**Strain wave reducer for a robot joint, ratio 80**

**Who needs it**
- Builders of small robot arms, who want one sealed unit between motor and link. The link bolts straight to its output, with no other bearing.

**Performance**
- Output torque: 34 Nm rated, 74 Nm at each start and stop, 121 Nm in rare shocks
- Input speed up to 6,500 rpm; the motor gives 0.7 Nm continuously
- Output at rest: 9 kN along the axis together with 90 Nm of tilting moment
- Backlash at most 20 arcseconds
- Life: 15,000 hours for nine units in ten, at 34 Nm and 2,000 rpm input

**Size and mass**
- At most 105 mm across, 52 mm long and 1.2 kg

**Environment**
- Dry indoor air, unit up to 70 °C, any mounting position; grease stays in

**What it fits**
- Robot joint: 72 mm H7 bore; M5 bolts at twelve places on an 82 mm circle, by turns screwed into the unit and passed through it
- Motor adapter: 56 mm H7 bore, 3.5 mm deep, in a flat face. Inside it, 54 mm across and 9 mm deep from the face are free. Adapter and motor close the back.
- Motor shaft: 12 mm, 17 mm long from a shoulder 7.5 mm outside the adapter's face; 4 mm key to DIN 6885; end washer 18 x 2.5 mm with an M5 screw. It runs true to the 56 mm bore within 0.02 mm and takes thrust.
- Link: eight M6 screws on a 32 mm circle, 9 mm of thread; 14 mm centring pin, 8 mm long; O-ring 40.64 x 1.14 mm round the output face

**Making it**
- 3,000 a year, in our own precision gear shop
- Our finest gear cutter is module 0.3, with plain involute flanks. We can't grind shapes that aren't round.

The designer's answer:

The ratio fixes the tooth counts first. An oval wave with two lobes needs a tooth difference of two, so 80 to 1 means 160 teeth on the flexing part and 162 on the fixed one. At 34 Nm and an assumed 70% efficiency the motor must give 34 / 80 / 0.7 = 0.61 Nm, which is inside its 0.7 Nm.

**121 Nm inside a 72 mm bore**

The flexing part can be a cup, closed inward, or a hat with an outward diaphragm. A hat leaves the centre open for cables, but the motor shaft fills the centre anyway. It also needs its diaphragm and screws outside the cylinder, where a 50 mm cylinder in a 72 mm bore leaves only 11 mm a side. I take the cup, 24.5 mm long.

The cup runs on a bought flexible ball bearing, 35.56 x 49.06 x 7.2 mm, with 23 balls of 4.76 mm. Between bore and outside there is 6.75 mm, so the rings keep about 1 mm under the grooves. Bigger balls would thin the rings that must bend.

The cup's wall is 0.3 mm thick. Its diaphragm thins from 0.35 mm at the boss to 0.2 mm at 40 mm across, so that it bends evenly. The worst shear is at that 40 mm circle: 74,000 / (2π x 20² x 0.2) = 147 N/mm² at each start, and 241 N/mm² at 121 Nm. I estimate about 140 N/mm² of bending on top, twice per input turn. That calls for 42CrMo4 at 38 to 42 HRC. A quench after cutting would warp such a wall, so the slug is bought tempered. Bore and tooth tips are turned while the wall is thick; the wall is then thinned on a plug and the teeth are hobbed on an arbor.

Eight M5 screws and four 3 mm coiled pins join the cup to the output ring. At 9 Nm each screw clamps with about 9 kN. With greasy faces at 0.1 friction, eight screws at 12 mm radius hold 86 Nm. The pins must take the other 35 Nm, about 920 N each. They sit in drilled holes and leave the centring to a 14 mm spigot.

**Teeth from a module 0.3 hob**

With module 0.3, 160 teeth have a pitch circle of 48 mm, and unshifted roots would lie at 47.25 mm, inside the bearing. A profile shift of 4.6 moves the roots out to 50.0 mm and leaves 0.47 mm of rim under them.

The pitch radii differ by 0.3 mm. The cam lifts the cup by 0.33 mm, and the teeth mesh up to 0.31 mm deep on the long axis. The cup opens like a cone: lift grows with distance from the diaphragm, so it is 0.33 x 22.5 / 17.9 = 0.41 mm at the mouth and 0.25 mm at the teeth's inner end. Straight teeth would bear at one end only, so I taper and crown them.

The 162 teeth are broached directly in the housing. A separate toothed ring would add a joint and its runout. The housing is sand cast in ductile iron, an unlike partner for the cup's hard steel, then turned. It is held by its teeth while pilots, bearing seat and faces are ground, so all of them run true to the gear.

At the tooth radius, 20 arcseconds is 0.0025 mm. Our machining can't hold that, so cam, bearing, cup and housing are gauged and matched.

**The cam**

A sliding coupling would forgive a crooked shaft, but this shaft runs true within 0.02 mm. The cam is therefore one piece with its keyed hub, turned from tempered 42CrMo4. The oval is milled in the same set-up that bores the hub, since we can't grind it. A shoulder and a screwed steel retainer hold the bearing, and a 42 mm rim stops its cage from walking off the balls.

**One row of rollers for the whole link**

Two angular contact bearings of 50 x 65 x 7 mm are one way. In the joint's 72 mm bore they leave 3.5 mm of wall, too little for the 3.4 mm holes of the screws that hold the ring. One row of crossed rollers leaves that room: 38 rollers of 4 x 3.9 mm on a 50 mm circle.

The axial 9 kN falls on 19 rollers at 45 degrees, 670 N each. The 90 Nm adds about 540 N on the worst one. Over 2.67 mm of contact length that gives about 3,000 N/mm², against the 4,000 usual for roller bearings at rest.

Splitting the outer ring would make filling easy, but puts a joint all round the raceway. I keep it whole and feed the rollers through a 5.5 mm radial hole; a roller at 45 degrees stands 5.2 mm high. A pinned plug closes the hole and is ground together with the raceway. Both rings are forged 100Cr6, machined soft, induction hardened at the raceways and ground.

Twelve M3 screws hold the outer ring to the housing. At 2 Nm each clamps with 3.3 kN; the worst load pulls 1.2 kN on one. The output torque doesn't pass through them, but goes from the teeth to the flange.

**Keeping the grease in**

A bought 45 x 55 x 4 mm shaft seal closes the output. One O-ring seals the ring joint, another the adapter's face. The output ring's centre hole is blind. Its M5 screw holes and pin holes run through, so the screws and pins are set with sealant, as is the loading plug. The unit holds 24 ml of lithium grease. It has no cables; the robot's own must pass outside.

**Order of assembly**

1. Output ring into outer ring, rollers through the hole, then plug, pin and seal.
2. Cup on its spigot, pins, clamp washer and the eight screws, all from inside the cup.
3. With the joint's O-ring on its spigot, this group goes down into the housing. The cup is still round and clears the housing's teeth by 0.02 mm a side. Then the twelve screws.
4. The cam with its bearing goes in last, turned slowly, and makes the cup oval. The motor-side O-ring follows.

For service the cam comes out first. Punch holes let the cup's pins and the plug's pin be driven out.

**Against the brief**

- Ratio 80: met.
- 34 and 74 Nm: static stresses are low, in the diaphragm √(140² + 3 x 147²) = 291 N/mm² at 74 Nm against a yield point of about 1,000; cup fatigue is to be tested. The cup is tumbled, not shot peened.
- 121 Nm: to be tested. I estimate about 50,000 flexings for the tooth roots at this torque, so it is for shocks only.
- 6,500 rpm: to be tested for heat and noise.
- Motor torque: to be tested; 0.61 Nm if the 70% holds.
- 9 kN with 90 Nm: met, about 3,000 N/mm² at the worst roller.
- Backlash: to be tested on every unit.
- Life: missed. I estimate 6,800 hours for nine in ten, and between 2,600 and 8,300 with the bearing's play. The mean is about five times longer. The flexible bearing sets this, and a larger one would push cup and housing outward in the 72 mm bore. It needs an endurance test. Before release it must get a larger flexible bearing, with up to ∛(15,000 / 2,600) = 1.8 times the load rating, and cup, teeth, housing and output bearing to suit. That probably takes wider bores in joint and adapter and a wider bolt circle, so the buyer must first say whether these may grow or 2,600 hours will do. The model doesn't have this change yet: it still shows the 35.56 x 49.06 x 7.2 mm bearing and the parts sized for it.
- Size: met, 93 mm across of 105 allowed, and 45.5 mm long of 52.
- Mass: met by estimate, 0.65 kg fixed, 0.23 kg output and 0.13 kg cam group, about 1.0 kg of the 1.2 allowed.
- 70 °C: to be tested. At 34 Nm and 2,000 rpm some 38 W must leave through the flange.
- Dry indoor air: met; housing and bearing rings are only oiled, so damp places are excluded.
- Grease in any position: paths are closed; to be tested.
- Interfaces: met as drawn. Pilots are 72 and 56 mm, with six tapped and six plain M5 places on 82 mm. The hub stands 7.5 mm into the adapter's free 9 mm, and its bore is 17.1 mm long for the 17 mm shaft. The link gets eight M6 threads 9 mm deep on 32 mm, a 14 mm hole 9 mm deep and a 40.6 mm step for its O-ring. The shaft's end screw is out of reach inside the cup, so the cam must be screwed to the shaft before it goes in.
- Making: the module 0.3 hob and the milled oval suit the shop. The housing's straight-sided teeth need a broach of their own, and 3,000 a year isn't shown: that tool and the times for grinding and matching must be worked out.

One more weak spot: the hob follows the taper in steps, so the inner 2 mm of the teeth will probably carry most of the load until they have run in. The root stress there must be worked out before release; if it is too high, the hob must take finer steps.

design.py (build123d, millimetres) builds the pieces and their assembly, and ends with product, the parts list, where each made piece names the folder of its shop programs. Its other words: bodies: what moves as one, the first standing still; joins: how the copies of a body hold; joints: a tree, each at 0 in the pose drawn; flexible: thin and springy; couples: gears, screws, belts and cables; order: each copy with the way it comes from, and how far; show: about six seconds of the product at work; stands: false if it is held, hung or bolted down; mounted: what a wall, door or bench holds; hosted: borne by the machine named in part_of; bends: pressed aside as the other moves; part_of: the larger machine; carries: the load of its use; yearly: how many are made in a year; spec: the ratings, loads, sizes and flows of such a product; drives: what moves each axis.

FILE: design.py
"""Size 20 strain wave reducer, cup type, ratio 80, with a crossed roller output bearing.

The motor's shaft is keyed into the oval cam. The cam, in its flexible ball bearing, bends the toothed mouth of
the cup into the housing's internal teeth at two opposite places. The housing has two teeth more than the cup,
so each turn of the cam sets the cup, and the output ring bolted to it, back by two teeth.

The flexible bearing is drawn oval, as it sits on the cam. The cup is drawn relaxed and round, as it is made, since the
oval travels through it: on the long axis the bearing stands into it by the height of the wave, and lifts its teeth so far.
"""
from math import acos, cos, degrees, pi, radians, sin, sqrt, tan

from build123d import *


PITCH = {2.5: 0.45, 3: 0.5, 5: 0.8, 6: 1.0}  # of the metric threads
LEAD = 0.5  # lead-in chamfers
EDGE = 0.3  # broken edges
MOUTH = 0.2  # chamfer at the mouth of a hole
ROOT_R = 0.5  # radius at a turned shoulder
PILOT_PLAY = 0.01  # comes off each ground spigot

# Gearing
CUP_TEETH = 160
RING_TEETH = CUP_TEETH + 2
RATIO = CUP_TEETH / (RING_TEETH - CUP_TEETH)
MODULE, PRESSURE_ANGLE, SHIFT = 0.3, 20, 4.6
TOOTH_EXTRA, FILLET_H = 0.1, 0.2  # a thin-toothed hob leaves the teeth so much thicker, and a root fillet so high
WAVE = 0.33  # over the balls, the cam lifts the rim so far on its long axis and lets it fall as far on the short one
TAPER, CROWN = 0.08, 0.003  # of shift, by the distance from the balls and by its square
CUP_TIP_D, MOUTH_TIP_D = 51.24, 51.06  # from the balls inward, and at the mouth
TIP_PLAY = 0.04  # the round cup slides into the housing's teeth; on the long axis they then mesh 0.31 deep, clear of the fillet
RING_TIP_D = CUP_TIP_D + TIP_PLAY
RING_TOOTH_R = 0.08  # at the tips of the housing's teeth and in the floor of their gaps

# Housing with the circular spline; z = 0 is the flange's back face
FLANGE_D, FLANGE_T = 93, 10
FLANGE_CIRCLE, FLANGE_HOLES = 82, 6  # six plain holes and six tapped ones, in turn
FLANGE_HOLE_D, FLANGE_THREAD = 5.5, 5
FIRST_HOLE = 15  # degrees to a tapped flange hole, which is in line with a ring screw
PILOT_D, PILOT_H = 72, 5.5  # h7, for the bore of the robot's joint
BODY_D, HOUSING_H = 70, 22
SPIGOT_D, SPIGOT_H = 56, 3  # h7, for the motor adapter; ground true to the teeth
CAVITY_D = 55  # H6, centres the outer ring; ground true to the teeth
RING_TEETH_W, TEETH_BORE = 9.5, RING_TIP_D - 0.1  # the bore before the teeth are cut
JOINT_CORD, JOINT_GROOVE_W, JOINT_GROOVE_H = 1, 1.35, 0.75  # O-ring 55 x 1
MOTOR_RING_D, MOTOR_CORD = 66.5, 2  # O-ring S67
MOTOR_GROOVE_D, MOTOR_GROOVE_W, MOTOR_GROOVE_H = 67, 2.7, 1.5  # the ring is stretched over its inner wall
SCREW_CIRCLE, RING_SCREWS, RING_THREAD = 64, 12, 3
RING_SCREW_L, RING_THREAD_L, RING_DRILL_L = 18, 7, 9
KNURLS, KNURL_H = 30, 0.07  # on the screw heads
WASHER_D, WASHER_BORE, WASHER_T = 5.8, 3.2, 0.4

# Outer ring of the output bearing; z = 0 is the face on the housing
RING_H, RIM_D, RIM_H, RING_CHAMFER = 12, 58, 3.5, 0.8
UNDERCUT_D, UNDERCUT_H = 57.4, 1  # at the foot of the rim
RING_HOLE_D = 3.4
RING_SPIGOT_D, RING_SPIGOT_H = CAVITY_D - PILOT_PLAY, 6
CUP_ROOM_D = 53  # the spigot's bore flares to this, round the flexing cup
SEAL_D, TRACK_D, SEAL_SUNK = 55, 45, 0.3
SEAL_W, SEAL_GRIP, LIP_GRIP = 4, 0.25, 0.3  # on the diameter, in its seat (ISO 6194) and on its track
GARTER_D, GARTER_COIL_D, LIP_Z = 48, 1, 1
SEAL_FACE_D, SEAL_STEP = 53.2, 0.3
SEAL_POCKETS, FIRST_POCKET, POCKET_CIRCLE, POCKET_L, POCKET_W, POCKET_H = 6, 8, 50, 4, 1.4, 0.5
SEAL_SEAT_Z = RING_H + RIM_H - SEAL_SUNK - SEAL_W

# Crossed rollers, a full complement, fed in through a hole in the outer ring
RACE_D, RACE_Z = 50, 5
ROLLERS, ROLLER_D, ROLLER_L = 38, 4, 3.9
RACE_PLAY = 0.01  # rollers are chosen by size to take it up, with a light preload
RACE_GAP = 0.5  # from the roller circle to each ring
RING_BORE, LAND_D = RACE_D + 2 * RACE_GAP, RACE_D - 2 * RACE_GAP
VEE = (ROLLER_D + RACE_PLAY) / sqrt(2)  # from the roller circle to the root of a 90 degree raceway
RELIEF_W, RELIEF_H = 0.9, 0.1  # grinding relief at the root
PLUG_D, PLUG_L, PLUG_PLAY = 5.5, 9.3, 0.01
PIN_CIRCLE, SHOULDER_THREAD = 63, 3  # a punch through this tapped hole drives the plug's pin out
PIN_D, PIN_L, PIN_GRIP = 2.5, 10, 0.02  # ring and plug are reamed so much under, and the plug goes back as it was ground

# Output ring; z = 0 is the face that the cup is bolted to
OUTPUT_H, OUTPUT_ANGLE = 16.5, -7
FACE_D, FACE_STEP, STEP_R = 40.6, 0.9, 0.4  # the step takes the driven link's O-ring, 40.64 x 1.14
LAND_H = 10.5
OUTPUT_CIRCLE, OUTPUT_HOLES, OUTPUT_THREAD = 32, 8, 6
OUTPUT_THREAD_L, OUTPUT_DRILL_L = 9, 11.5
RECESS_D, RECESS_H, CENTRE_D = 14, 9, 10  # H7, for the driven link's pilot
CENTRE_H, DRILL_POINT = 14, 140  # the centre hole is blind, and keeps the grease in
CUP_CIRCLE, CUP_SCREWS, CUP_THREAD, CUP_SCREW_L = 24, 8, 5, 18
DOWEL_CIRCLE, DOWELS, DOWEL_D, PUNCH_HOLE_D = 19, 4, 3, 2.8  # the holes run on to the output face as drilled
DOWEL_L, DOWEL_SEAT_L = 8, 6.3  # coiled spring pins in drilled holes: they share the torque, and leave the centring to the spigot
CUP_BORE = 14  # H7
OUTPUT_SPIGOT_D, OUTPUT_SPIGOT_H = CUP_BORE - PILOT_PLAY, 3  # centres cup and clamp washer

# Flexspline; z = 0 is the face of its boss
CUP_L, CUP_ID, CUP_WALL = 24.5, 49.06, 0.3
BOSS_D, BOSS_T = 32, 2
# The diaphragm thins from the boss outward, so that it bends evenly as the cup cones: 140 MPa at most, either way
DIAPHRAGM_ROOT_T, DIAPHRAGM_T, THIN_D = 0.35, 0.2, 40
CUP_CORNER_R, BOSS_R = 1, 1.2
CUP_MOUTH_D = 49.4  # lead-in for the flexible bearing
CUP_TEETH_W, CUP_RAMP = 9, 2
CUP_HOLE_D = 5.3
CLAMP_T, CLAMP_BORE, CLAMP_HOLE_D = 1, 14.3, 5.5

# Wave generator; z = 0 is the end of the hub
HUB_D, HUB_L, HUB_OUT, HUB_R = 21, 20.1, 7.5, 1
# An end washer, to 18 x 2.5, and its screw, to M5, draw the hub against the shoulder of the motor's shaft
INNER_HUB_D, END_SEAT_D, END_SEAT_H = 23, 18.5, 3
SHAFT_D, KEY_W, KEY_OVER = 12, 4, 13.8  # H7 bore and DIN 6885 keyway for the motor's shaft
CAM_D, CAM_Z, CAM_W = 35.56, 5.5, 7.2  # mean diameter of the oval, which is as wide as its bearing
CAM_GRIP = 0.02  # over the bearing's bore, and takes up its inner play; cam, bearing, cup and housing are gauged and matched to set the backlash
SHOULDER_D, SHOULDER_H = 38, 0.5
GUARD_D, GUARD_T = 42, 1  # keeps the ball cage from walking off
RETAINER_BORE, RETAINER_T = 22, 2
RETAINER_CIRCLE, RETAINER_SCREWS, RETAINER_THREAD, RETAINER_SCREW_L = 29, 4, 2.5, 6
RETAINER_HOLE_D, RETAINER_HEAD_D = 2.9, 5.6
BALLS, BALL_D, BALL_GROOVE = 23, 4.76, 0.3  # the 3/16 inch balls of a size 20 flexible bearing
BALL_CIRCLE = (CAM_D + CUP_ID) / 2
CAGE_T, CAGE_BACK, CAGE_FINGER, CAGE_PLAY = 1.8, 3.6, 1.2, 0.02

# Heights in the unit
Z_HOUSING = HUB_OUT
Z_RING = Z_HOUSING + HOUSING_H
Z_SHOULDER = Z_RING + RING_H
Z_RACE = Z_RING + RACE_Z
Z_SEAL = Z_RING + SEAL_SEAT_Z
Z_FACE = 45.5
Z_OUTPUT = Z_FACE - OUTPUT_H
Z_BALLS = CAM_Z + CAM_W / 2
BALLS_IN = Z_BALLS - (Z_OUTPUT - CUP_L)  # from the cup's mouth

# Ratings at ratio 80. The input runs at 6500 rpm at most, the output starts and stops with 74 N m, and the heat leaves through the flange.
RATED_TORQUE, MOMENTARY_TORQUE, EFFICIENCY = 34, 121, 0.7  # N m at the output
BEARING_LOAD, TILTING_MOMENT, LINK_L = 9000, 90, 100  # N at rest, and N m from a link of that length


def polar(r, angle):
    return r * cos(radians(angle)), r * sin(radians(angle))


def angles(count, first=0):
    return [first + 360 * k / count for k in range(count)]


def spots(circle, count, first=0):
    """The centres of a hole circle."""
    return [polar(circle / 2, a) for a in angles(count, first)]


FLANGE_TAPPED = spots(FLANGE_CIRCLE, FLANGE_HOLES, FIRST_HOLE)
FLANGE_PLAIN = spots(FLANGE_CIRCLE, FLANGE_HOLES, FIRST_HOLE + 180 / FLANGE_HOLES)
RING_SCREW_SPOTS = spots(SCREW_CIRCLE, RING_SCREWS, FIRST_HOLE)
PIN_SPOT = (PIN_CIRCLE / 2, 0)
OUTPUT_SPOTS = spots(OUTPUT_CIRCLE, OUTPUT_HOLES)
CUP_SCREW_SPOTS = spots(CUP_CIRCLE, CUP_SCREWS, 180 / CUP_SCREWS)
DOWEL_SPOTS = spots(DOWEL_CIRCLE, DOWELS, 180 / DOWELS)
RETAINER_SPOTS = spots(RETAINER_CIRCLE, RETAINER_SCREWS, 180 / RETAINER_SCREWS)


def half_section(corners):
    """A sketch to revolve about z, from corners (diameter, z). A third number chamfers the corner, or rounds it if negative."""
    with BuildSketch() as section:
        Polygon(*[(c[0] / 2, c[1]) for c in corners], align=None)
        for d, z, size in (c for c in corners if len(c) == 3):
            corner = section.vertices().sort_by_distance((d / 2, z, 0))[0]
            if size > 0:
                chamfer(corner, size)
            else:
                fillet(corner, -size)
    return Plane.XZ * section.sketch


def from_below(places, z):
    """Places for holes that go up from a face at height z."""
    return [Pos(x, y, z) * Rot(X=180) for x, y in places]


def tap_drill(thread):
    return thread - PITCH[thread]


def shift_at(depth):
    """The profile shift of the cup's teeth, so far in from its mouth."""
    return SHIFT + TAPER * (depth - BALLS_IN) - CROWN * (depth - BALLS_IN) ** 2


def tooth_thickness(d, shift):
    """Of a cup tooth, on that diameter."""
    hob = radians(PRESSURE_ANGLE)
    here = acos(MODULE * CUP_TEETH * cos(hob) / d)
    return d * ((pi / 2 + 2 * shift * tan(hob) + TOOTH_EXTRA / MODULE) / CUP_TEETH + tan(hob) - hob - tan(here) + here)


def cup_gap(depth):
    """A sketch of the gap between two cup teeth, so far in from the mouth: involute flanks and the root fillet."""
    shift = shift_at(depth)
    root = MODULE * (CUP_TEETH / 2 + shift - 1.25)
    radii = [root + FILLET_H, root + 1.5 * MODULE, root + 2.4 * MODULE]
    left, right = [[polar(r, side * (180 / CUP_TEETH - degrees(tooth_thickness(2 * r, shift) / (2 * r)))) for r in radii] for side in (1, -1)]
    with BuildSketch() as gap:
        with BuildLine():
            ThreePointArc(*left)
            Line(left[-1], right[-1])
            ThreePointArc(*right[::-1])
            Bezier(right[0], (2 * root - left[0][0], 0), left[0])
        make_face()
    return Pos(0, 0, depth - CUP_L) * gap.sketch


def ring_gaps():
    """The corners of the housing's teeth, before they are rounded: each gap fits a cup tooth on the crest of the wave."""
    crest_d = CUP_TIP_D + 2 * WAVE
    wide, narrow = [tooth_thickness(d - 2 * WAVE, SHIFT) for d in (RING_TIP_D, crest_d)]
    apex_d = RING_TIP_D + (crest_d - RING_TIP_D) * wide / (wide - narrow)
    half = degrees(wide / RING_TIP_D)
    return [polar(d / 2, a + aside) for a in angles(RING_TEETH) for d, aside in ((RING_TIP_D, -half), (apex_d, 0), (RING_TIP_D, half))]


def on_oval(d, angle):
    """The point whose normal points along angle, on the smooth two-lobed oval that is as long round as a circle of diameter d."""
    (x, y), (dx, dy) = polar(d / 2 + WAVE * cos(radians(2 * angle)), angle), polar(2 * WAVE * sin(radians(2 * angle)), angle - 90)
    return x + dx, y + dy


def oval(d):
    return Edge.make_spline([Vector(on_oval(d, a)) for a in angles(72)], periodic=True)


def raceway(side, height):
    """Corners of a V raceway with its relief, upward; side is 1 in the outer ring and -1 on the output ring."""
    flank = [(RACE_GAP, VEE - RACE_GAP), (VEE - RELIEF_W / 2, RELIEF_W / 2), (VEE + RELIEF_H, RELIEF_W / 2)]
    return [(RACE_D + 2 * side * r, height + z) for r, z in [(r, -z) for r, z in flank] + flank[::-1]]


def rim_undercut():
    """Corners of the undercut at the foot of the seal rim, downward."""
    return [(RIM_D, RING_H + UNDERCUT_H), (UNDERCUT_D, RING_H + 0.6 * UNDERCUT_H), (UNDERCUT_D, RING_H, -ROOT_R)]


def diaphragm():
    """Corners of the cup's closed end, outside, from the boss to the wall."""
    web = DIAPHRAGM_T - BOSS_T
    return [(BOSS_D, 0, EDGE), (BOSS_D, DIAPHRAGM_ROOT_T - BOSS_T, -BOSS_R), (THIN_D, web), (CUP_ID + 2 * CUP_WALL, web, -(CUP_CORNER_R + DIAPHRAGM_T))]


def make_housing():
    teeth_top = RING_TEETH_W - SPIGOT_H
    pilot_top = FLANGE_T + PILOT_H
    groove_d, groove_z = CAVITY_D + 2 * JOINT_GROOVE_W, HOUSING_H - JOINT_GROOVE_H
    with BuildPart() as housing:
        revolve(half_section([
            (TEETH_BORE, -SPIGOT_H, LEAD), (SPIGOT_D - PILOT_PLAY, -SPIGOT_H, LEAD), (SPIGOT_D - PILOT_PLAY, 0, -ROOT_R),
            (FLANGE_D, 0, EDGE), (FLANGE_D, FLANGE_T, EDGE), (PILOT_D - PILOT_PLAY, FLANGE_T, -ROOT_R),
            (PILOT_D - PILOT_PLAY, pilot_top), (BODY_D, pilot_top + (PILOT_D - BODY_D) / 2), (BODY_D, HOUSING_H, MOUTH),
            (groove_d, HOUSING_H), (groove_d, groove_z, -MOUTH), (CAVITY_D, groove_z, EDGE),
            (CAVITY_D, teeth_top + (CAVITY_D - TEETH_BORE) / 2), (TEETH_BORE, teeth_top)]), Axis.Z)
        with BuildSketch():  # groove for the motor side's O-ring
            Circle(MOTOR_GROOVE_D / 2 + MOTOR_GROOVE_W)
            Circle(MOTOR_GROOVE_D / 2, mode=Mode.SUBTRACT)
        extrude(amount=MOTOR_GROOVE_H, mode=Mode.SUBTRACT)
        for places, d in ((FLANGE_PLAIN, FLANGE_HOLE_D), (FLANGE_TAPPED, FLANGE_THREAD)):
            with Locations(*[(x, y, FLANGE_T) for x, y in places], *from_below(places, 0)):
                CounterSinkHole(d / 2, d / 2 + EDGE, FLANGE_T / 2, 90)
        with Locations((0, 0, HOUSING_H)), Locations(*RING_SCREW_SPOTS):
            CounterSinkHole(RING_THREAD / 2, RING_THREAD / 2 + MOUTH, RING_THREAD_L, 90)
            Hole(tap_drill(RING_THREAD) / 2, RING_DRILL_L)
        with BuildSketch(Plane.XY.offset(-SPIGOT_H)):  # internal teeth
            with BuildLine():
                FilletPolyline(*ring_gaps(), radius=RING_TOOTH_R, close=True)
            make_face()
        extrude(amount=HOUSING_H, mode=Mode.SUBTRACT)
    return housing.part


def make_outer_ring():
    top = RING_H + RIM_H
    with BuildPart() as ring:
        revolve(half_section([
            (RING_BORE, 0), (CUP_ROOM_D, -RING_SPIGOT_H), (RING_SPIGOT_D, -RING_SPIGOT_H, LEAD), (RING_SPIGOT_D, 0, -ROOT_R),
            (BODY_D, 0, MOUTH), (BODY_D, RING_H, RING_CHAMFER), *rim_undercut()[::-1], (RIM_D, top, EDGE),
            (SEAL_D, top, EDGE), (SEAL_D, SEAL_SEAT_Z, -ROOT_R), (RING_BORE, SEAL_SEAT_Z, EDGE), *raceway(1, RACE_Z)[::-1]]), Axis.Z)
        with Locations(Pos(BODY_D / 2, 0, RACE_Z) * Rot(Y=90)):  # loading hole
            CounterSinkHole(PLUG_D / 2, PLUG_D / 2 + EDGE, BODY_D / 2, 90)
        with Locations((0, 0, RING_H)):
            with Locations(*RING_SCREW_SPOTS):
                Hole(RING_HOLE_D / 2, RING_H)
            with Locations(PIN_SPOT):
                Hole((PIN_D - PIN_GRIP) / 2, RING_H)
                Hole(SHOULDER_THREAD / 2, RING_H - PIN_L)
    return ring.part


def make_loading_plug():
    """Closes the loading hole and carries on the outer raceway; x is measured from the unit's axis"""
    with BuildPart() as plug:
        with BuildSketch(Plane.YZ.offset(RING_BORE / 2)):
            Circle((PLUG_D - PLUG_PLAY) / 2)
        extrude(amount=PLUG_L)
        chamfer(plug.edges().sort_by(Axis.X)[-1], EDGE)  # the outer end only: no chamfer crosses the raceway
        revolve(half_section([(RACE_D, -VEE), *raceway(1, 0)[1:-1], (RACE_D, VEE)]), Axis.Z, mode=Mode.SUBTRACT)
        with Locations(PIN_SPOT):
            Hole((PIN_D - PIN_GRIP) / 2)
    return plug.part


def make_output_ring():
    """The bearing's inner ring, and the output flange."""
    step, floor, bottom = OUTPUT_H - FACE_STEP, OUTPUT_H - RECESS_H, OUTPUT_H - CENTRE_H
    with BuildPart() as ring:
        revolve(half_section([
            (0, -OUTPUT_SPIGOT_H), (OUTPUT_SPIGOT_D, -OUTPUT_SPIGOT_H, EDGE), (OUTPUT_SPIGOT_D, 0, -ROOT_R),
            (LAND_D, 0, LEAD), *raceway(-1, Z_RACE - Z_OUTPUT), (LAND_D, LAND_H, EDGE), (TRACK_D, LAND_H, -ROOT_R),
            (TRACK_D, step, LEAD), (FACE_D, step, -STEP_R), (FACE_D, OUTPUT_H, MOUTH),
            (RECESS_D, OUTPUT_H, LEAD), (RECESS_D, floor, -ROOT_R), (CENTRE_D, floor, EDGE),
            (CENTRE_D, bottom), (0, bottom - CENTRE_D / 2 / tan(radians(DRILL_POINT / 2)))]), Axis.Z)
        with Locations((0, 0, OUTPUT_H)), Locations(*OUTPUT_SPOTS):
            CounterSinkHole(OUTPUT_THREAD / 2, OUTPUT_THREAD / 2 + MOUTH, OUTPUT_THREAD_L, 90)
            Hole(tap_drill(OUTPUT_THREAD) / 2, OUTPUT_DRILL_L)
        with Locations((0, 0, OUTPUT_H)), Locations(*DOWEL_SPOTS):  # the dowels are driven out through these
            CounterSinkHole(PUNCH_HOLE_D / 2, PUNCH_HOLE_D / 2 + MOUTH, OUTPUT_H, 90)
        for places, d, depth in ((CUP_SCREW_SPOTS, CUP_THREAD, OUTPUT_H), (DOWEL_SPOTS, DOWEL_D, DOWEL_SEAT_L)):
            with Locations(*from_below(places, 0)):
                CounterSinkHole(d / 2, d / 2 + MOUTH, depth, 90)
    return ring.part


def make_flexspline():
    """The thin cup with its toothed mouth, diaphragm and boss"""
    teeth_top = CUP_TEETH_W - CUP_L
    with BuildPart() as gap:  # one tooth gap, tapered and crowned
        loft([cup_gap(depth) for depth in (0, BALLS_IN, CUP_TEETH_W + CUP_RAMP)])
    with BuildPart() as cup:
        revolve(half_section([
            (CUP_BORE, 0, LEAD), (CUP_BORE, -BOSS_T), (CUP_ID, -BOSS_T, -CUP_CORNER_R), (CUP_ID, LEAD - CUP_L), (CUP_MOUTH_D, -CUP_L),
            (MOUTH_TIP_D, -CUP_L, EDGE), (CUP_TIP_D, BALLS_IN - CUP_L), (CUP_TIP_D, teeth_top),
            (CUP_ID + 2 * CUP_WALL, teeth_top + CUP_RAMP), *diaphragm()[::-1]]), Axis.Z)
        with Locations(*CUP_SCREW_SPOTS):
            Hole(CUP_HOLE_D / 2, BOSS_T)
        with Locations(*DOWEL_SPOTS):
            CounterSinkHole(DOWEL_D / 2, DOWEL_D / 2 + MOUTH, BOSS_T, 90)
        with PolarLocations(0, CUP_TEETH, 180 / CUP_TEETH - OUTPUT_ANGLE):  # a tooth stands on the cam's long axis
            add(gap.part, mode=Mode.SUBTRACT)
    return cup.part


def make_clamp_washer():
    """Spreads the cup screws' load over the boss and shuts the dowels in"""
    with BuildPart() as washer:
        with BuildSketch():
            Circle(BOSS_D / 2)
            Circle(CLAMP_BORE / 2, mode=Mode.SUBTRACT)
            with Locations(*CUP_SCREW_SPOTS):
                Circle(CLAMP_HOLE_D / 2, mode=Mode.SUBTRACT)
        extrude(amount=CLAMP_T)
    return washer.part


def make_cam():
    """The wave generator's oval cam, in one piece with the input hub"""
    shoulder = CAM_Z + CAM_W
    guard = shoulder + SHOULDER_H
    with BuildPart() as cam:
        with BuildSketch(Plane.XY.offset(CAM_Z)):
            with BuildLine():
                add(oval(CAM_D + CAM_GRIP))
            make_face()
        extrude(amount=CAM_W)
        chamfer(cam.faces().sort_by(Axis.Z)[0].edges(), EDGE)
        revolve(half_section([
            (0, 0), (HUB_D, 0, LEAD), (HUB_D, shoulder), (SHOULDER_D, shoulder), (SHOULDER_D, guard), (GUARD_D, guard),
            (GUARD_D, guard + GUARD_T, EDGE), (INNER_HUB_D, guard + GUARD_T, -HUB_R), (INNER_HUB_D, HUB_L, LEAD),
            (END_SEAT_D, HUB_L, EDGE), (END_SEAT_D, HUB_L - END_SEAT_H, -MOUTH), (0, HUB_L - END_SEAT_H)]), Axis.Z)
        with Locations((0, 0, HUB_L - END_SEAT_H), *from_below([(0, 0)], 0)):
            CounterSinkHole(SHAFT_D / 2, SHAFT_D / 2 + LEAD, HUB_L, 90)
        with BuildSketch():  # keyway
            Rectangle(KEY_OVER - SHAFT_D / 2, KEY_W, align=(Align.MIN, Align.CENTER))
        extrude(amount=HUB_L, mode=Mode.SUBTRACT)
        with Locations(*from_below(RETAINER_SPOTS, CAM_Z)):
            CounterSinkHole(RETAINER_THREAD / 2, RETAINER_THREAD / 2 + MOUTH, HUB_L, 90)
    return cam.part


def make_retainer():
    """Holds the flexible bearing's inner ring against the cam's shoulder"""
    with BuildPart() as retainer:
        with BuildSketch():
            Circle(SHOULDER_D / 2)
            Circle(RETAINER_BORE / 2, mode=Mode.SUBTRACT)
        extrude(amount=RETAINER_T)
        with Locations((0, 0, RETAINER_T)), Locations(*RETAINER_SPOTS):
            CounterSinkHole(RETAINER_HOLE_D / 2, RETAINER_HEAD_D / 2, RETAINER_T, 90)
    return retainer.part


# Bought parts

def make_roller():
    with BuildPart() as roller:
        Cylinder(ROLLER_D / 2, ROLLER_L)
        chamfer(roller.edges().filter_by(GeomType.CIRCLE), EDGE)
    return roller.part


def wave_ring(seat_d, land_d):
    """A ring of the flexible bearing, bent to the cam's oval."""
    with BuildPart() as ring:
        with BuildSketch(Plane.XZ) as section:
            with Locations(((seat_d + land_d) / 4 + WAVE, 0)):
                Rectangle(abs(land_d - seat_d) / 2, CAM_W)
            chamfer(section.vertices(), EDGE)
            with Locations((BALL_CIRCLE / 2 + WAVE, 0)):
                Circle(BALL_D / 2, mode=Mode.SUBTRACT)
        sweep(path=oval(seat_d), is_frenet=True)
    return ring.part


def make_wave_inner_ring():
    return wave_ring(CAM_D, BALL_CIRCLE - BALL_D + 2 * BALL_GROOVE)


def make_wave_outer_ring():
    return wave_ring(CUP_ID, BALL_CIRCLE + BALL_D - 2 * BALL_GROOVE)


def make_wave_ball():
    with BuildPart() as ball:
        Sphere(BALL_D / 2)
    return ball.part


def make_wave_cage():
    """A crown that snaps over the balls."""
    with BuildPart() as cage:
        with BuildSketch(Plane.XY.offset(-CAGE_FINGER)):
            Circle((BALL_CIRCLE + CAGE_T) / 2)
            Circle((BALL_CIRCLE - CAGE_T) / 2, mode=Mode.SUBTRACT)
        extrude(amount=CAGE_FINGER + CAGE_BACK)
        with Locations(*[Pos(*on_oval(BALL_CIRCLE, a)) * Rot(Z=a) for a in angles(BALLS)]):
            Cylinder((BALL_D + CAGE_PLAY) / 2, BALL_D, rotation=(0, 90, 0), mode=Mode.SUBTRACT)
    return cage.part


def make_seal():
    """Rotary shaft seal, open toward the grease, with a sealing lip, a dust lip and six pockets in its raised face."""
    case_d, lip_back = SEAL_D + SEAL_GRIP, GARTER_D - GARTER_COIL_D
    edge = [(case_d, SEAL_W - SEAL_STEP, EDGE), (SEAL_FACE_D, SEAL_W - SEAL_STEP)]
    face = [(SEAL_FACE_D, SEAL_W), (TRACK_D + 3.2, SEAL_W, MOUTH), (TRACK_D + 2.4, SEAL_W - 0.8), (TRACK_D + 1.6, SEAL_W - 0.8)]
    lips = [(TRACK_D + 0.8, SEAL_W - 0.3), (TRACK_D, SEAL_W - 0.8), (TRACK_D + 0.8, SEAL_W / 2), (TRACK_D - LIP_GRIP, LIP_Z), (TRACK_D + 0.8, EDGE)]
    hollow = [(GARTER_D, EDGE), (lip_back, LIP_Z), (lip_back, SEAL_W / 2), (GARTER_D + 1, SEAL_W - 1.2), (SEAL_D - 2.4, SEAL_W - 1.2), (SEAL_D - 2.4, 0)]
    with BuildPart() as seal:
        revolve(half_section([(case_d, 0, LEAD), *edge, *face, *lips, *hollow]), Axis.Z)
        with BuildSketch(Plane.XY.offset(SEAL_W)):
            with PolarLocations(POCKET_CIRCLE / 2, SEAL_POCKETS, FIRST_POCKET):
                Rectangle(POCKET_W, POCKET_L)
        extrude(amount=-POCKET_H, mode=Mode.SUBTRACT)
    return seal.part


def cord_ring(bore, cord):
    with BuildPart() as ring:
        Torus((bore + cord) / 2, cord / 2)
    return ring.part


def make_garter_spring():
    return cord_ring(GARTER_D - GARTER_COIL_D, GARTER_COIL_D)


def make_joint_o_ring():
    return cord_ring(CAVITY_D, JOINT_CORD)


def make_motor_o_ring():
    return cord_ring(MOTOR_RING_D, MOTOR_CORD)


def cap_screw(d, length, head_d, key, knurls=0):
    """ISO 4762."""
    with BuildPart() as screw:
        revolve(half_section([(0, -length), (d, -length, 0.12 * d), (d, 0), (head_d, 0), (head_d, d, -0.12 * d), (0, d)]), Axis.Z)
        with BuildSketch(Plane.XY.offset(d)):
            RegularPolygon(key / 2, 6, major_radius=False)
        extrude(amount=-0.55 * d, mode=Mode.SUBTRACT)
        with Locations((0, 0, d)):  # lead-in for the key
            CounterSinkHole(0.45 * key, 0.62 * key, 0.5 * d, 90)
        if knurls:
            with BuildSketch(mode=Mode.PRIVATE) as ribs:  # straight knurl round the head
                Polygon(*[polar(head_d / 2 - KNURL_H * (k % 2), a) for k, a in enumerate(angles(2 * knurls))], align=None)
                fillet(ribs.vertices(), 4 * KNURL_H)
            with BuildSketch():
                Circle(head_d)
                add(ribs.sketch, mode=Mode.SUBTRACT)
            extrude(amount=0.7 * d, mode=Mode.SUBTRACT)
    return screw.part


def make_ring_screw():
    return cap_screw(RING_THREAD, RING_SCREW_L, head_d=5.5, key=2.5, knurls=KNURLS)


def make_cup_screw():
    return cap_screw(CUP_THREAD, CUP_SCREW_L, head_d=8.5, key=4)


def make_retainer_screw():
    """ISO 10642."""
    d, length = RETAINER_THREAD, RETAINER_SCREW_L
    with BuildPart() as screw:
        revolve(half_section([(0, -length), (d, -length, 0.1 * d), (d, (d - RETAINER_HEAD_D) / 2), (RETAINER_HEAD_D, 0), (0, 0)]), Axis.Z)
        with BuildSketch():
            RegularPolygon(0.3 * d, 6, major_radius=False)
        extrude(amount=-0.4 * d, mode=Mode.SUBTRACT)
    return screw.part


def make_spring_washer():
    """Drawn pressed flat."""
    with BuildPart() as washer:
        with BuildSketch():
            Circle(WASHER_D / 2)
            Circle(WASHER_BORE / 2, mode=Mode.SUBTRACT)
        extrude(amount=WASHER_T)
    return washer.part


def make_dowel():
    """ISO 8748, coiled, drawn as it sits in its hole."""
    with BuildPart() as pin:
        revolve(half_section([(DOWEL_D / 2, 0), (DOWEL_D, 0, EDGE), (DOWEL_D, DOWEL_L, EDGE), (DOWEL_D / 2, DOWEL_L)]), Axis.Z)
    return pin.part


def make_plug_pin():
    """ISO 8734, hardened, m6."""
    with BuildPart() as pin:
        Cylinder(PIN_D / 2, PIN_L, align=(Align.CENTER, Align.CENTER, Align.MIN))
        chamfer(pin.edges().filter_by(GeomType.CIRCLE), PIN_D / 10)
    return pin.part


if __name__ == "__main__":
    output = Pos(0, 0, Z_OUTPUT) * Rot(Z=OUTPUT_ANGLE)
    over = Rot(X=180)
    roller, ball, dowel, washer = make_roller(), make_wave_ball(), make_dowel(), make_spring_washer()
    ring_screw, cup_screw, retainer_screw = make_ring_screw(), make_cup_screw(), make_retainer_screw()
    assembly = Compound(children=[
        Pos(0, 0, Z_HOUSING) * make_housing(),  # Housing-1
        Pos(0, 0, Z_RING) * make_outer_ring(),  # Outer ring-1
        Pos(0, 0, Z_RACE) * make_loading_plug(),  # Loading plug-1
        Pos(*PIN_SPOT, Z_RING) * make_plug_pin(),  # Plug pin-1
        Pos(0, 0, Z_SEAL) * make_seal(),  # Output seal-1
        Pos(0, 0, Z_SEAL + LIP_Z) * make_garter_spring(),  # Seal garter-1
        Pos(0, 0, Z_RING - JOINT_GROOVE_H / 2) * make_joint_o_ring(),  # Joint O-ring-1
        Pos(0, 0, Z_HOUSING + MOTOR_GROOVE_H - MOTOR_CORD / 2) * make_motor_o_ring(),  # Motor O-ring-1
        *[Pos(x, y, Z_SHOULDER) * washer for x, y in RING_SCREW_SPOTS],  # Spring washer
        *[Pos(x, y, Z_SHOULDER + WASHER_T) * ring_screw for x, y in RING_SCREW_SPOTS],  # Ring screw
        *[Rot(Z=a) * Pos(RACE_D / 2, 0, Z_RACE) * Rot(Y=45 * (-1) ** k) * roller for k, a in enumerate(angles(ROLLERS))],  # Roller
        output * make_output_ring(),  # Output ring-1
        output * make_flexspline(),  # Flexspline-1
        output * Pos(0, 0, -BOSS_T - CLAMP_T) * make_clamp_washer(),  # Clamp washer-1
        *[output * Pos(x, y, -BOSS_T) * dowel for x, y in DOWEL_SPOTS],  # Dowel
        *[output * Pos(x, y, -BOSS_T - CLAMP_T) * over * cup_screw for x, y in CUP_SCREW_SPOTS],  # Cup screw
        Pos(0, 0, 0) * make_cam(),  # Cam-1
        Pos(0, 0, CAM_Z) * over * make_retainer(),  # Retainer-1
        *[Pos(x, y, CAM_Z - RETAINER_T) * over * retainer_screw for x, y in RETAINER_SPOTS],  # Retainer screw
        Pos(0, 0, Z_BALLS) * make_wave_inner_ring(),  # Wave bearing inner ring-1
        Pos(0, 0, Z_BALLS) * make_wave_outer_ring(),  # Wave bearing outer ring-1
        Pos(0, 0, Z_BALLS) * make_wave_cage(),  # Wave bearing cage-1
        *[Pos(*on_oval(BALL_CIRCLE, a), Z_BALLS) * ball for a in angles(BALLS)],  # Wave bearing ball
    ])


def copies(name, count):
    return [f"{name}-{k + 1}" for k in range(count)]


def feed_roller(name, angle):
    """In through the loading hole, then round the raceway to its place."""
    step = {"put": [name], "path": [[(BODY_D - RACE_D) / 2 + 2 * ROLLER_D, 0, 0]]}
    return {**step, "turn": {"at": [0, 0, Z_RACE], "axis": UP, "angle": -angle}} if angle else step


UP, DOWN = [0, 0, 1], [0, 0, -1]
BRIGHT = "bright steel"  # fine turned or ground, and oiled
WAVE_BEARING = f"flexible ball bearing 35.56 x 49.06 x 7.2, size 20, with {BALLS} balls of {BALL_D}"
SEAL = "rotary shaft seal TC 45 x 55 x 4, NBR on a steel case"
ON_CAM = ["Wave bearing inner ring-1", "Wave bearing outer ring-1", "Wave bearing cage-1", *copies("Wave bearing ball", BALLS)]

product = {
    "name": "Strain wave reducer, size 20, ratio 80",
    "yearly": 3000,
    "part_of": "robot joint",
    "stands": False,
    "mounted": ["Housing-1"],
    # The unit also holds 24 ml of lithium grease; cup screws, dowels and loading plug are set with sealant
    "pieces": {
        # Pearlitic EN-GJS-700-2, 240 to 300 HB: an unlike partner for the cup's hard steel teeth
        "Housing": {"folder": "housing", "material": "ductile iron", "finish": BRIGHT},
        "Outer ring": {"folder": "outer_ring", "material": "bearing steel 100Cr6", "finish": BRIGHT},
        "Loading plug": {"folder": "loading_plug", "material": "bearing steel 100Cr6", "finish": BRIGHT},
        "Output ring": {"folder": "output_ring", "material": "bearing steel 100Cr6", "finish": BRIGHT},
        # Cut from a slug that comes quenched and tempered to 38 to 42 HRC, so that no quench warps the thin wall or the teeth
        "Flexspline": {"folder": "flexspline", "material": "alloy steel 42CrMo4", "finish": BRIGHT, "flexible": True},
        "Clamp washer": {"folder": "clamp_washer", "material": "spring steel", "finish": BRIGHT},
        "Cam": {"folder": "cam", "material": "alloy steel 42CrMo4", "finish": BRIGHT},
        "Retainer": {"folder": "retainer", "material": "steel C45", "finish": BRIGHT},
        "Roller": {"bought": "roller 4 x 3.9 for crossed roller bearings, sorted by size", "material": "bearing steel 100Cr6", "finish": BRIGHT},
        "Wave bearing inner ring": {"bought": WAVE_BEARING, "material": "bearing steel 100Cr6", "finish": BRIGHT},
        "Wave bearing outer ring": {"bought": WAVE_BEARING, "material": "bearing steel 100Cr6", "finish": BRIGHT},
        "Wave bearing ball": {"bought": WAVE_BEARING, "material": "bearing steel 100Cr6", "finish": BRIGHT},
        "Wave bearing cage": {"bought": WAVE_BEARING, "material": "PA6-GF30", "finish": "black plastic"},
        "Output seal": {"bought": SEAL, "material": "rubber NBR", "finish": "black rubber", "grams": 5},
        "Seal garter": {"bought": SEAL, "material": "spring steel", "finish": BRIGHT, "grams": 0.4},
        "Joint O-ring": {"bought": "ORING 55x1", "material": "rubber NBR", "finish": "black rubber"},
        "Motor O-ring": {"bought": "ORING 66.5x2", "material": "rubber NBR", "finish": "black rubber"},
        "Ring screw": {"bought": "ISO4762 M3x18", "material": "alloy steel 42CrMo4", "finish": "chrome"},  # class 12.9, 2 N m; bright nickel
        "Spring washer": {"bought": "conical spring washer for M3 cap screws, 3.2 x 5.8 x 0.4", "material": "spring steel", "finish": "blackened steel"},
        "Cup screw": {"bought": "ISO4762 M5x18", "material": "alloy steel 42CrMo4", "finish": "chrome"},  # class 12.9, 9 N m, thread-locked; bright nickel
        "Retainer screw": {"bought": "ISO10642 M2.5x6", "finish": "blackened steel"},  # thread-locked
        "Dowel": {"bought": "coiled spring pin 3 x 8, heavy duty, ISO 8748", "material": "spring steel", "finish": "blackened steel"},
        "Plug pin": {"bought": "hardened dowel pin 2.5 m6 x 10, ISO 8734", "material": "bearing steel 100Cr6", "finish": BRIGHT},
    },
    "bodies": {
        "housing": ["Housing-1"],
        "output": ["Output ring-1", "Flexspline-1", "Clamp washer-1", *copies("Dowel", DOWELS), *copies("Cup screw", CUP_SCREWS)],
        "wave generator": ["Cam-1", "Retainer-1", *copies("Retainer screw", RETAINER_SCREWS), *ON_CAM],
    },
    "joins": [
        ["Plug pin-1", "Outer ring-1", "press"],
        ["Plug pin-1", "Loading plug-1", "press"],
        *[[dowel, piece, "press"] for dowel in copies("Dowel", DOWELS) for piece in ("Output ring-1", "Flexspline-1")],
        ["Output seal-1", "Outer ring-1", "press"],
        ["Motor O-ring-1", "Housing-1", "press"],
        ["Wave bearing inner ring-1", "Cam-1", "press"],
    ],
    # The unit is sold without motor, brake, encoder or cables. The user's motor shaft carries the cam and takes its thrust.
    "drives": [],
    "joints": [
        {"name": "input", "type": "hinge", "on": "housing", "moves": "wave generator", "at": [0, 0, Z_BALLS], "axis": UP, "hosted": True},
        {"name": "output", "type": "hinge", "on": "housing", "moves": "output", "at": [0, 0, Z_RACE], "axis": UP},
    ],
    # The bearing's oval drives the cup by pressing its teeth into the housing's, which stand still and give the ratio
    "couples": [{"follows": "output", "drive": "input", "ratio": -1 / RATIO, "between": ["Flexspline-1", "Wave bearing outer ring-1"]}],
    "bends": [["Flexspline-1", "Wave bearing outer ring-1"]],
    "order": [
        {"group": "output bearing", "steps": [
            {"put": ["Outer ring-1"]},
            {"put": ["Output ring-1"], "from": UP, "travel": 25},
            *[feed_roller(name, angle) for name, angle in zip(copies("Roller", ROLLERS), angles(ROLLERS))][::-1],
            {"put": ["Loading plug-1"], "from": [1, 0, 0], "travel": 15},
            {"put": ["Plug pin-1"], "from": DOWN, "travel": 15},
            {"put": ["Output seal-1", "Seal garter-1"], "from": UP, "travel": 10},
            {"put": ["Flexspline-1"], "from": DOWN, "travel": 12},
            {"put": copies("Dowel", DOWELS), "from": DOWN, "travel": 35},
            {"put": ["Clamp washer-1"], "from": DOWN, "travel": 30},
            {"put": copies("Cup screw", CUP_SCREWS), "from": DOWN, "travel": 45},
            {"put": ["Joint O-ring-1"], "from": DOWN, "travel": 30}]},
        {"group": "wave generator", "steps": [
            {"put": ["Cam-1"]},
            {"put": ON_CAM, "from": DOWN, "travel": 18},
            {"put": ["Retainer-1"], "from": DOWN, "travel": 10},
            {"put": copies("Retainer screw", RETAINER_SCREWS), "from": DOWN, "travel": 15}]},
        {"put": ["Housing-1"]},
        {"put": ["@output bearing"], "from": UP, "travel": 30},  # the cup is still round, and its tips pass inside the housing's
        *[{"group": f"{screw} with washer", "steps": [{"put": [screw]}, {"put": [washer], "from": DOWN, "travel": 19}]}
          for screw, washer in zip(copies("Ring screw", RING_SCREWS), copies("Spring washer", RING_SCREWS))],
        {"put": [f"@{screw} with washer" for screw in copies("Ring screw", RING_SCREWS)], "from": UP, "travel": 80},
        {"put": ["@wave generator"], "from": DOWN, "travel": 22},  # turned slowly as it goes in
        {"put": ["Motor O-ring-1"], "from": DOWN, "travel": 12},
    ],
    "show": [{"move": {"input": 360}, "seconds": 1.5, "steady": True}, {"move": {"input": 180 * RATIO}, "seconds": 4.5, "steady": True}],
    "carries": [{"on": ["Output ring-1"], "newtons": BEARING_LOAD}],
    "spec": {
        "size": [FLANGE_D, FLANGE_D, Z_FACE],
        "grams": 980,
        "mates": [["Housing-1", f"PCD {FLANGE_CIRCLE}"], ["Housing-1", f"M{FLANGE_THREAD}"], ["Output ring-1", f"PCD {OUTPUT_CIRCLE}"], ["Output ring-1", f"M{OUTPUT_THREAD}"]],
        # The torque at the input is what the user's motor has to give
        "work": [{"drive": "input", "by": "motor", "out": "output", "travel": 360 / RATIO, "newtons": 1000 * RATED_TORQUE, "rated": round(1000 * RATED_TORQUE / RATIO / EFFICIENCY)}],
        "loads": [
            {"joint": "output", "newton_metres": MOMENTARY_TORQUE},
            {"on": "Output ring-1", "newtons": 1000 * TILTING_MOMENT / LINK_L, "way": DOWN, "at": [LINK_L, 0, Z_FACE]}],
    },
}
